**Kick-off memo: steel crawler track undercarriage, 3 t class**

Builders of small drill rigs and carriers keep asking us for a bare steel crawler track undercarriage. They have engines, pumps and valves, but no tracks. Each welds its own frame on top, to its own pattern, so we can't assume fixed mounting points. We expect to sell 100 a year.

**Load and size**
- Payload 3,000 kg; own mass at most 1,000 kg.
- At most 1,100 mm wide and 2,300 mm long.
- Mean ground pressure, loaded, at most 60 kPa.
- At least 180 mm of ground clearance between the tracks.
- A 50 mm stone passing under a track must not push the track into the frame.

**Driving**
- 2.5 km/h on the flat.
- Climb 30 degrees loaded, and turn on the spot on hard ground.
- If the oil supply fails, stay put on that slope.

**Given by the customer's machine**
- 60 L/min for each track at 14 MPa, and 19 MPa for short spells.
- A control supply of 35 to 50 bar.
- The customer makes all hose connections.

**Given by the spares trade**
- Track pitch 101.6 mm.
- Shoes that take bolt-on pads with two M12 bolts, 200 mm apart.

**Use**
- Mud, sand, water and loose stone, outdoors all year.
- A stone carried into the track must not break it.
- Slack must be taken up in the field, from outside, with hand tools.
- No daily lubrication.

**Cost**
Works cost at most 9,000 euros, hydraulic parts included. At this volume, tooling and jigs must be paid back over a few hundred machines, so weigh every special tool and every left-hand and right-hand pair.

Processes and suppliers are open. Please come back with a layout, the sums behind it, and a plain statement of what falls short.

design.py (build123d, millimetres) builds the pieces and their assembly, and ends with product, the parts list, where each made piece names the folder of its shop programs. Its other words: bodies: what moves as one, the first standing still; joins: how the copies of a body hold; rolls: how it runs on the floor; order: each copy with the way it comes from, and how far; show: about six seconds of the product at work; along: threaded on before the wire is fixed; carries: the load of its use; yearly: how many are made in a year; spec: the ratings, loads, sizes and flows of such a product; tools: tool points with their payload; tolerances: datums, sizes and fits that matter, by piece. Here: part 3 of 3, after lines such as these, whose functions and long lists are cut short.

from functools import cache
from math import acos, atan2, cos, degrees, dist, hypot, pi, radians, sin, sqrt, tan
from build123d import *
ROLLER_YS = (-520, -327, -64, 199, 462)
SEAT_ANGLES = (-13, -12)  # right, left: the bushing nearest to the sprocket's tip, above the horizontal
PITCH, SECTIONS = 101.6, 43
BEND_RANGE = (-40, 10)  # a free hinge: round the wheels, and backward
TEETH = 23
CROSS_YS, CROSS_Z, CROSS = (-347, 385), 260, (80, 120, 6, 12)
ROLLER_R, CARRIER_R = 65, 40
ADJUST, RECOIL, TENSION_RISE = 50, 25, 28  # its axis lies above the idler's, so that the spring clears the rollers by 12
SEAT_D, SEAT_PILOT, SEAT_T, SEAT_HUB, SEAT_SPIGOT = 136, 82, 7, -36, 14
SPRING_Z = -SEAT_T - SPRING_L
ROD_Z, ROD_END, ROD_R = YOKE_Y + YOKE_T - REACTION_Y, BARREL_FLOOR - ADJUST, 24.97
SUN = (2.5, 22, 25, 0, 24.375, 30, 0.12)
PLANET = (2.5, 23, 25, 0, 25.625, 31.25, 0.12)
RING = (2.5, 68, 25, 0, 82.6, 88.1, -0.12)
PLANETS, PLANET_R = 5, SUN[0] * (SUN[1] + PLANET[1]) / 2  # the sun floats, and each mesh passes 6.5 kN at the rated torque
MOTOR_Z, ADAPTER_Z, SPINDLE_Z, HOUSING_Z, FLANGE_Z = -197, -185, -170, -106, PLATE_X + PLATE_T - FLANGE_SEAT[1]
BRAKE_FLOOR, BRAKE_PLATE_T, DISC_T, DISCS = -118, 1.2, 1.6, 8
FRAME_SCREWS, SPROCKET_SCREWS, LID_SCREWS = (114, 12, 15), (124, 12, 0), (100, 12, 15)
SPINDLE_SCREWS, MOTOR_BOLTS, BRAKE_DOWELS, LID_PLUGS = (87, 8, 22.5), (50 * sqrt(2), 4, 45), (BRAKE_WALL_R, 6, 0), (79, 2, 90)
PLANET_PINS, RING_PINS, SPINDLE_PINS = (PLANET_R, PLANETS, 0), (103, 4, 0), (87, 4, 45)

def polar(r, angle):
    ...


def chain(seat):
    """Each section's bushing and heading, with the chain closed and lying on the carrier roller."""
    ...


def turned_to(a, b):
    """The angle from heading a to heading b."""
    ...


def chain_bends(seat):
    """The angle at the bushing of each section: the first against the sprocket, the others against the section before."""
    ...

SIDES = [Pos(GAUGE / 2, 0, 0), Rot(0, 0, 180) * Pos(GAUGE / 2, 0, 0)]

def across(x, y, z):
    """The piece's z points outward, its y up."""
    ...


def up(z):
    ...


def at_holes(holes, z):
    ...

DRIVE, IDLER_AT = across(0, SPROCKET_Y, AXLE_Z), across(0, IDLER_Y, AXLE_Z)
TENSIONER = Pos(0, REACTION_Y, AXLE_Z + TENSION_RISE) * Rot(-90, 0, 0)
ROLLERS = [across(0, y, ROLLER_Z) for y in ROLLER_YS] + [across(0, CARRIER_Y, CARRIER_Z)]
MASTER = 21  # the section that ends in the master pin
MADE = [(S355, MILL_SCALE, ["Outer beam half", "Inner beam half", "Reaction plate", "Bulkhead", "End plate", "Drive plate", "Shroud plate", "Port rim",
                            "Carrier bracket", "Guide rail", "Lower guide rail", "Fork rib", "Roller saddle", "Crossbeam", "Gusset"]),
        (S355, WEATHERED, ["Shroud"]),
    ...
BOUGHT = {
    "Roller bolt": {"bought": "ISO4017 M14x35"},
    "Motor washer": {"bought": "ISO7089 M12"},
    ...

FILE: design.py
def side_unit(index):
    """Bodies, joins, joints and order of assembly of the right (0) or left (1) side unit."""
    side, sign = ("right", "left")[index], 1 - 2 * index
    out, inward, back, front, above, below = [sign, 0, 0], [-sign, 0, 0], [0, sign, 0], [0, -sign, 0], [0, 0, 1], [0, 0, -1]

    def several(piece, count):
        return [f"{piece}-{index * count + k + 1}" for k in range(count)]

    def one(piece):
        return several(piece, 1)[0]

    def ones(*pieces):
        return [one(piece) for piece in pieces]

    def point(place):
        return list((SIDES[index] * place).position)

    def put(copies, way=None, travel=0):
        return {"put": [copies] if isinstance(copies, str) else copies, **({"from": way, "travel": travel} if way else {})}

    def group(name, steps, way=None, travel=0, **more):
        return [{"group": f"{side} {name}", "steps": steps}, {**put(f"@{side} {name}", way, travel), **more}]

    def joint(name, kind, on, moves, place, axis, **more):
        return {"name": f"{side} {name}", "type": kind, "on": on if on == "frame" else f"{side} {on}", "moves": f"{side} {moves}", "at": point(place), "axis": axis, **more}

    # Side frame: MIG fillet welds, their beads left out
    outer, inner, reaction, bulkhead, end, plate, shroud, rim = ones("Outer beam half", "Inner beam half", "Reaction plate", "Bulkhead", "End plate", "Drive plate", "Shroud", "Port rim")
    rails, lowers, ribs, roofs, brackets = (several(piece, 2) for piece in ("Guide rail", "Lower guide rail", "Fork rib", "Shroud plate", "Carrier bracket"))
    saddles, spring_web, end_rib = several("Roller saddle", 10), one("Spring bulkhead"), one("End plate rib")
    welds = [(outer, inner), (rim, outer), (plate, end), (end_rib, end), (shroud, plate), *zip(ribs, rails), *zip(ribs, lowers), *((lower, web) for web in (reaction, spring_web) for lower in lowers),
             *((copy, half) for copies in (rails, lowers, ribs, brackets, saddles) for j, half in enumerate((outer, inner)) for copy in copies[j::2]),
             *((web, half) for web in (reaction, bulkhead, spring_web, end_rib, end) for half in (outer, inner)), *((roof, other) for roof in roofs for other in (plate, end, shroud))]
    joins = [[*pair, "weld"] for pair in welds]

    def wall(half, j, way):
        return [put(half), put([rails[j], lowers[j], *saddles[j::2]], way, 120), put(ribs[j], way, 120)]

    # The drive bracket is welded first and then bored and faced; its seam to the beam lies far from the bore
    frame = group("side frame", [
        *wall(outer, 0, inward), put([reaction, bulkhead, spring_web, end_rib], inward, 200), *group("inner wall", wall(inner, 1, out), inward, 150),
        *group("drive bracket", [put(end), put(plate, back, 40), put(roofs, inward, 160), put(shroud, back, 160)], back, 40),
        put(rim, out, 30), put(brackets, above, 60)], *((out, 300) if index else ()))

    # Wheels: five bottom rollers, the carrier roller and the idler, each with an outer and an inner end
    bodies, joints, order = {}, [], []
    bushes, collars = several("Roller bush", 12) + several("Idler bush", 2), several("Roller collar", 10) + several("Seal collar", 4)
    seal_halves = [list(pair) for pair in zip(several("Wheel seal slide ring", 28), several("Wheel seal rubber ring", 28))]
    still, turning = seal_halves[::2], seal_halves[1::2]
    halves, shafts = several("Bottom roller half", 10), several("Roller shaft", 5) + ones("Carrier shaft", "Idler shaft")
    shells, plugs = [*zip(halves[::2], halves[1::2]), ones("Carrier roller"), ones("Idler")], several("Roller oil plug", 6) + ones("Idler oil plug")

    def wheel(k, name):
        """Enters a wheel's body and joins; gives the steps that build it on its shaft."""
        shell, ends = shells[k], ((2 * k, shells[k][0], out), (2 * k + 1, shells[k][-1], inward))
        bodies[name] = [*shell, *(copy for j, _, _ in ends for copy in (bushes[j], *turning[j]))]
        joins.extend([*pair, "press"] for j, hub, _ in ends for pair in ((bushes[j], hub), (turning[j][1], hub), (still[j][1], collars[j]), (shafts[k], collars[j])))
        steps = [put(shell[0]), *(put(half, inward, 30) for half in shell[1:]), *(put(bushes[j], way, 70) for j, _, way in ends), put(shafts[k], out, 170)]
        for j, _, way in ends:
            steps += [put(turning[j], way, 70), *group(f"collar {j + 1}", [put(collars[j]), put(still[j], [-c for c in way], 20)], way, 60)]
        return [*steps, put(plugs[k], out, 60)]

    # The roller halves are welded on a mandrel, and their bores and pocket floors ground afterwards. Saddles and carrier brackets are welded on a dummy shaft.
    joins += [[*pair, "weld"] for pair in shells[:5]]
    for k, place in enumerate(ROLLERS):
        washers, bolts = (several(f"Roller {piece}", 12)[2 * k:2 * k + 2] for piece in ("lock washer", "bolt"))
        name = f"roller {k + 1}" if k < 5 else "carrier roller"
        joints.append(joint(name, "hinge", "frame", name, place, out))
        order += group(f"{name} set", wheel(k, name), below if k < 5 else above, 130)
        if k < 5:
            order.append(put(several("Roller shim", 10)[2 * k:2 * k + 2], below, 70))
        order += [put(copy, way, 50) for j, way in enumerate((out, inward)) for copy in (washers[j], bolts[j])]

    # Idler, yoke and tensioner
    yoke, piston, cylinder, spring, wiper, cup, back_up = ones("Yoke plate", "Grease piston", "Grease cylinder", "Recoil spring", "Piston wiper", "Piston U-cup seal", "Piston back-up ring")
    rod, gland, lock, flange, seat = ones("Tie rod", "Tie rod O-ring", "Tie rod set screw", "Front spring seat", "Rear spring seat")
    washer, nut, elbow, valve = ones("Preload washer", "Preload lock nut", "Grease elbow", "Grease valve")
    blocks, strips, screws = several("Slide block", 2), several("Piston guide strip", 2), several("Yoke screw", 4)
    bodies |= {"cylinder": [cylinder, rod, gland, lock, flange, washer, nut, elbow, valve, wiper, cup, back_up, *strips],
               "yoke": [yoke, shafts[-1], plugs[-1], piston, one("Piston screw"), *blocks, *screws, *collars[-2:], *still[-2], *still[-1]]}
    joins += [[shafts[-1], block, "press"] for block in blocks]
    # Trapped grease holds the adjuster against the chain's pull. A new chain ends its stroke at 0, and a worn one lets it 30 mm further out
    joints += [joint("recoil", "slide", "frame", "cylinder", TENSIONER, back, range=[0, RECOIL]),
               joint("track adjuster", "slide", "cylinder", "yoke", TENSIONER * up(ROD_END), back, range=[0, ADJUST], holds_by="load"),
               joint("idler", "hinge", "yoke", "idler", IDLER_AT, out)]
    order += group("idler set", [
        *wheel(len(ROLLERS), "idler"), put(blocks[0], out, 40), put(blocks[1], inward, 40),
        *group("yoke head", [put(yoke), put(piston, back, 20), put(one("Piston screw"), front, 50)], back, 40), put(screws, back, 200),
        *group("tensioner", [put(cylinder), *(put(copy, front, 70) for copy in (strips[1], cup, back_up, strips[0], wiper)), put(gland, back, 30),
                             put(rod, back, 60), put(lock, out, 30), put(flange, back, 400), put(spring, back, 400),
                             put(seat, back, 100), put(washer, back, 40), put(nut, back, 40), put(elbow, back, 30)], back, 100)], front, 700)  # a press holds the spring while the nut goes on
    order.append(put(valve, out, 150))  # through the port

    # Travel drive
    housing, spindle, hub, carrier, sun, ring, sleeve, sprocket, brake = ones("Drive housing", "Spindle", "Hub", "Planet carrier", "Sun shaft", "Ring gear", "Splined sleeve",
                                                                              "Sprocket", "Brake piston")
    cones, cups, gaskets, oil_plugs = (several(piece, 2) for piece in ("Hub bearing cone", "Hub bearing cup", "Ring gear O-ring", "Gearbox oil plug"))
    slides, rubbers = several("Face seal slide ring", 2), several("Face seal rubber ring", 2)  # the hub's, the housing's
    lid, button = ones("Gearbox lid", "Thrust button")
    ring_pins, spindle_pins = several("Ring gear spring pin", RING_PINS[1]), several("Spindle spring pin", SPINDLE_PINS[1])
    planets, cages, thrusts = several("Planet gear", PLANETS), several("Needle cage", 2 * PLANETS), several("Planet thrust washer", 2 * PLANETS)
    discs, plates, dowels = several("Brake friction disc", DISCS), several("Brake plate", DISCS + 1), several("Brake dowel", BRAKE_DOWELS[1])
    races, post_pins, thrust_plate = several("Planet pin", PLANETS), several("Carrier spring pin", PLANETS), one("Thrust plate")
    split_rings, disc_springs = several("Bearing split ring", 2), several("Brake disc spring", 2)
    lid_screws, sprocket_screws = several("Lid screw", LID_SCREWS[1]), several("Sprocket screw", SPROCKET_SCREWS[1])
    bodies |= {"sprocket": [sprocket, hub, ring, lid, button, slides[0], rubbers[0], *ring_pins, *cups, *gaskets, *oil_plugs, *lid_screws, *sprocket_screws],
               "motor shaft": [one("Motor shaft"), sleeve, sun, *discs], **{f"planet {k + 1}": [planets[k], *cages[k::PLANETS]] for k in range(PLANETS)}}
    pressed = {hub: [*cups, rubbers[0], *ring_pins], ring: ring_pins, lid: [button], housing: [rubbers[1], *spindle_pins], spindle: dowels + spindle_pins,
               carrier: races + post_pins, thrust_plate: races + post_pins}
    joins += [[copy, holder, "press"] for holder, copies in pressed.items() for copy in copies]
    joints += [joint("sprocket", "hinge", "frame", "sprocket", DRIVE, out), joint("motor shaft", "hinge", "frame", "motor shaft", DRIVE * up(MOTOR_Z), out),
               *(joint(f"planet {k + 1}", "hinge", "frame", f"planet {k + 1}", DRIVE * at, out) for k, at in enumerate(at_holes(PLANET_PINS, 0)))]
    couples = [*({"follows": f"{side} planet {k + 1}", "drive": f"{side} sprocket", "ratio": RING[1] / PLANET[1], "between": [planets[k], ring]} for k in range(PLANETS)),
               {"follows": f"{side} motor shaft", "drive": f"{side} planet 1", "ratio": -PLANET[1] / SUN[1], "between": [sun, planets[0]]}]
    order += group("travel drive", [
        put(spindle), put(one("Housing O-ring"), out, 120), put(housing, out, 120), put(spindle_pins, inward, 90),
        put([slides[1], rubbers[1]], out, 80), put(cones[0], out, 110),
        *group("hub", [put(hub), put(cups[0], inward, 40), put(cups[1], out, 80), put([slides[0], rubbers[0]], inward, 70)], out, 110),
        put(cones[1], out, 80), *({**put(half), "path": [[0, way * sign * 14.5, 0], [sign * 60, 0, 0]]} for half, way in zip(split_rings, (1, -1))),
        *group("carrier", [put(carrier), put(races, out, 70)], out, 50),
        put(thrusts[:PLANETS], out, 60), put(sun, out, 190), put(cages[:PLANETS], out, 60), put(cages[PLANETS:], out, 60), put(planets, out, 60),
        put(thrusts[PLANETS:], out, 20), put(thrust_plate, out, 20), put(several("Thrust plate screw", PLANETS), out, 30), put(post_pins, out, 40),
        put(gaskets[0], out, 60), put(ring, out, 60), put(ring_pins, out, 70), put(gaskets[1], out, 20), *group("lid", [put(lid), put(button, inward, 20)], out, 20),
        put(lid_screws, out, 90), put(oil_plugs, out, 20),
        put(dowels, inward, 70), put(sleeve, inward, 70), *(put(copy, inward, 70) for pair in zip(plates, discs) for copy in pair), put(plates[-1], inward, 70),
        *group("brake piston", [put(brake), put(one("Large brake O-ring"), inward, 20), put(one("Small brake O-ring"), out, 20)], inward, 50),
        put(disc_springs[1], inward, 20), put(disc_springs[0], inward, 20), put(one("Adapter O-ring"), inward, 20), put(one("Motor adapter"), inward, 20),
        put(several("Spindle screw", SPINDLE_SCREWS[1]), inward, 120), put(one("Brake port plug"), front, 60),
        *group("motor", [put(ones("Motor housing", "Motor valve plate", "Motor valve housing", "Motor shaft")), put(one("Motor O-ring"), out, 50),
                         put(several("Motor port plug", 2) + ones("Motor drain plug"), front, 30)], inward, 70),
        put(several("Motor washer", 4), inward, 20), put(several("Motor bolt", 4), inward, 260)], out, 560)
    order += [{**put(several("Housing screw", FRAME_SCREWS[1])), "path": [[-sign * 400, 0, 0], [0, 0, 600]]}, put(sprocket, out, 140), put(sprocket_screws, out, 140)]

    # Track: each section is a bushing, two links and the shoe welded on them, and the pin that runs in the next section's bushing.
    shoes, rights, lefts, bushings = (several(piece, SECTIONS) for piece in ("Track shoe", "Right link", "Left link", "Track bushing"))
    pins, bends = several("Track pin", SECTIONS - 1), chain_bends(SEAT_ANGLES[index])
    pins.insert(MASTER, one("Master pin"))
    hinges = [across(0, *at) for at, _ in chain(SEAT_ANGLES[index])]
    for k in range(SECTIONS):
        links = (rights[k], lefts[k])
        bodies[f"section {k + 1}"] = [shoes[k], *links, bushings[k], pins[k], *(ones("Master pin keeper") if k == MASTER else [])]
        joins += [[shoes[k], link, "weld"] for link in links] + [[copy, link, "press"] for link in links for copy in (bushings[k], pins[k])]
        if k:
            joints.append(joint(f"chain hinge {k + 1}", "hinge", f"section {k}", f"section {k + 1}", hinges[k], out, limp=True, range=[end - bends[k] for end in BEND_RANGE]))
        else:
            joints.append(joint("chain hinge 1", "hinge", "sprocket", "section 1", hinges[0], out, limp=True, range=[-1, 30]))
    joins.append([one("Master pin keeper"), pins[MASTER], "press"])

    def slanted(k, angle, length=1):
        """A way in the chain's plane, at that angle outward from the heading of section k."""
        y, z = polar(length, chain(SEAT_ANGLES[index])[k][1] + angle)
        return [0, sign * y, z]

    def lay(k, angle, **more):
        steps = [put(bushings[k]), put(rights[k], out, 30), put(lefts[k], inward, 30), put(shoes[k], slanted(k, 90), 30)]
        return group(f"section {k + 1} set", steps, slanted(k, angle), 160, **more)

    order += lay(3, 75)
    for k in range(4, MASTER):
        order += [*lay(k, 20), put(pins[k - 1], out, 200)]
    for k in range(2, MASTER - SECTIONS, -1):
        order += [*lay(k % SECTIONS, 125 if k > -4 else 145), put(pins[k], out, 200)]
    order += [*lay(MASTER, 45, turn={"at": point(hinges[MASTER]), "axis": out, "angle": 29}), put(pins[MASTER - 1], out, 200), put(pins[MASTER], out, 200),
              {**put(one("Master pin keeper")), "path": [slanted(MASTER, 180, 26), [-sign * 150, 0, 0], [0, 0, 600]]}]

    return {
        "bodies": {f"{side} {name}": copies for name, copies in bodies.items()}, "joins": joins, "joints": joints, "couples": couples, "frame": frame, "order": order,
        "loops": [{"between": [f"{side} section {SECTIONS}", f"{side} section 1"], "at": point(hinges[0]), "axis": out}],
        "stops": [{"joint": f"{side} recoil", "at": 0, "between": [washer, seat]}, {"joint": f"{side} recoil", "at": RECOIL, "between": [cylinder, seat]},
                  {"joint": f"{side} track adjuster", "at": ADJUST, "between": [piston, cylinder]}],
        "springs": [{"copy": spring, "from": [f"{side} cylinder", point(TENSIONER * up(SPRING_Z))], "to": ["frame", point(TENSIONER * up(-SEAT_T))]}],
        # 890 N m at 14 MPa, and 1210 for short spells at 19 MPa, through 3.09:1 at 91%; 60 L/min gives 2.5 km/h
        "drives": [{"joint": f"{side} sprocket", "by": ones("Motor housing", "Motor shaft"), "rated": 2500, "peak": 3400, "speed": 214, "brake": True}],
    }


def running(index, angle):
    """All joints of one side, with its sprocket turned by that angle."""
    side, seat, run = ("right", "left")[index], SEAT_ANGLES[index], angle * TEETH * PITCH / (4 * pi)
    bends = zip(chain_bends(seat), chain_bends(seat + angle))
    return {f"{side} sprocket": angle, f"{side} idler": angle, f"{side} carrier roller": run / CARRIER_R,
            **{f"{side} roller {k + 1}": run / ROLLER_R for k in range(len(ROLLER_YS))},
            **{f"{side} chain hinge {k + 1}": turned_to(*pair) for k, pair in enumerate(bends)}}


def show():
    moves, right, left, step = [], 0, 0, 180 / TEETH
    for right_way, left_way, steps in ((1, -1, 9), (-1, 1, 9), (-1, -1, 9), (1, 1, 9)):
        for _ in range(steps):
            right, left = right + right_way, left + left_way
            moves.append({"move": running(0, right * step) | running(1, left * step) | {"roll": (right - left) * PITCH / 8}, "seconds": 0.15, "steady": True})
    return moves


UNITS = [side_unit(0), side_unit(1)]
GUSSET_WELDS = [("Gusset-1", 1, 2), ("Gusset-2", 1, 1), ("Gusset-3", 2, 1), ("Gusset-4", 2, 2)]  # with its crossbeam and its side

# Supply: the host's oil, 14 MPa (19 at the relief valve) and 60 L/min to each motor's two G1/2 ports, a G1/4 drain, and 35 to 50 bar to each brake port.
# Valves and the stop button are the host's; without oil the brakes close. The ports are plugged as delivered: the chassis has no hoses, cables, boards or sensors.
product = {
    "name": "Steel crawler track undercarriage",
    "yearly": 100,
    "pieces": {**{name: {"folder": name.lower().replace(" ", "_"), "material": material, "finish": finish} for material, finish, names in MADE for name in names},
               "Roller bush": {"folder": "idler_bush", "material": "phosphor bronze", "finish": "bronze"}, **BOUGHT},
    "bodies": {"frame": ["Crossbeam-1", "Crossbeam-2"], **UNITS[0]["bodies"], **UNITS[1]["bodies"]},
    "joins": [*UNITS[0]["joins"], *UNITS[1]["joins"], *([f"Crossbeam-{k}", f"Inner beam half-{side}", "weld"] for k in (1, 2) for side in (1, 2)),
              *([gusset, other, "weld"] for gusset, k, side in GUSSET_WELDS for other in (f"Crossbeam-{k}", f"Inner beam half-{side}"))],
    **{key: UNITS[0][key] + UNITS[1][key] for key in ("joints", "loops", "couples", "stops", "springs", "drives")},
    "order": [*UNITS[0]["frame"], {"put": ["Crossbeam-1", "Crossbeam-2"], "from": [-1, 0, 0], "travel": 150}, *UNITS[1]["frame"],
              {"put": [gusset for gusset, *_ in GUSSET_WELDS], "from": [0, 0, 1], "travel": 200}, *UNITS[0]["order"], *UNITS[1]["order"]],
    "rolls": {"along": [0, -1, 0], "wheels": []},  # it stands on its shoes, and no wheel touches the floor
    "show": show() if __name__ == "__main__" else [],
    "tools": [{"on": f"Crossbeam-{k + 1}", "at": [0, y, CROSS_Z + CROSS[1] / 2], "payload_kg": 1500} for k, y in enumerate(CROSS_YS)],
    "carries": [{"on": ["Crossbeam-1", "Crossbeam-2"], "newtons": 29400}],
    "tolerances": {"together": [["Planet carrier", "Thrust plate"]]},  # reamed and pinned together, their five seats ground in line; they stay a pair
    "spec": {"grams": 770000, "size": [1000, 2070, 547], "use": "vehicle, outdoor"},
}
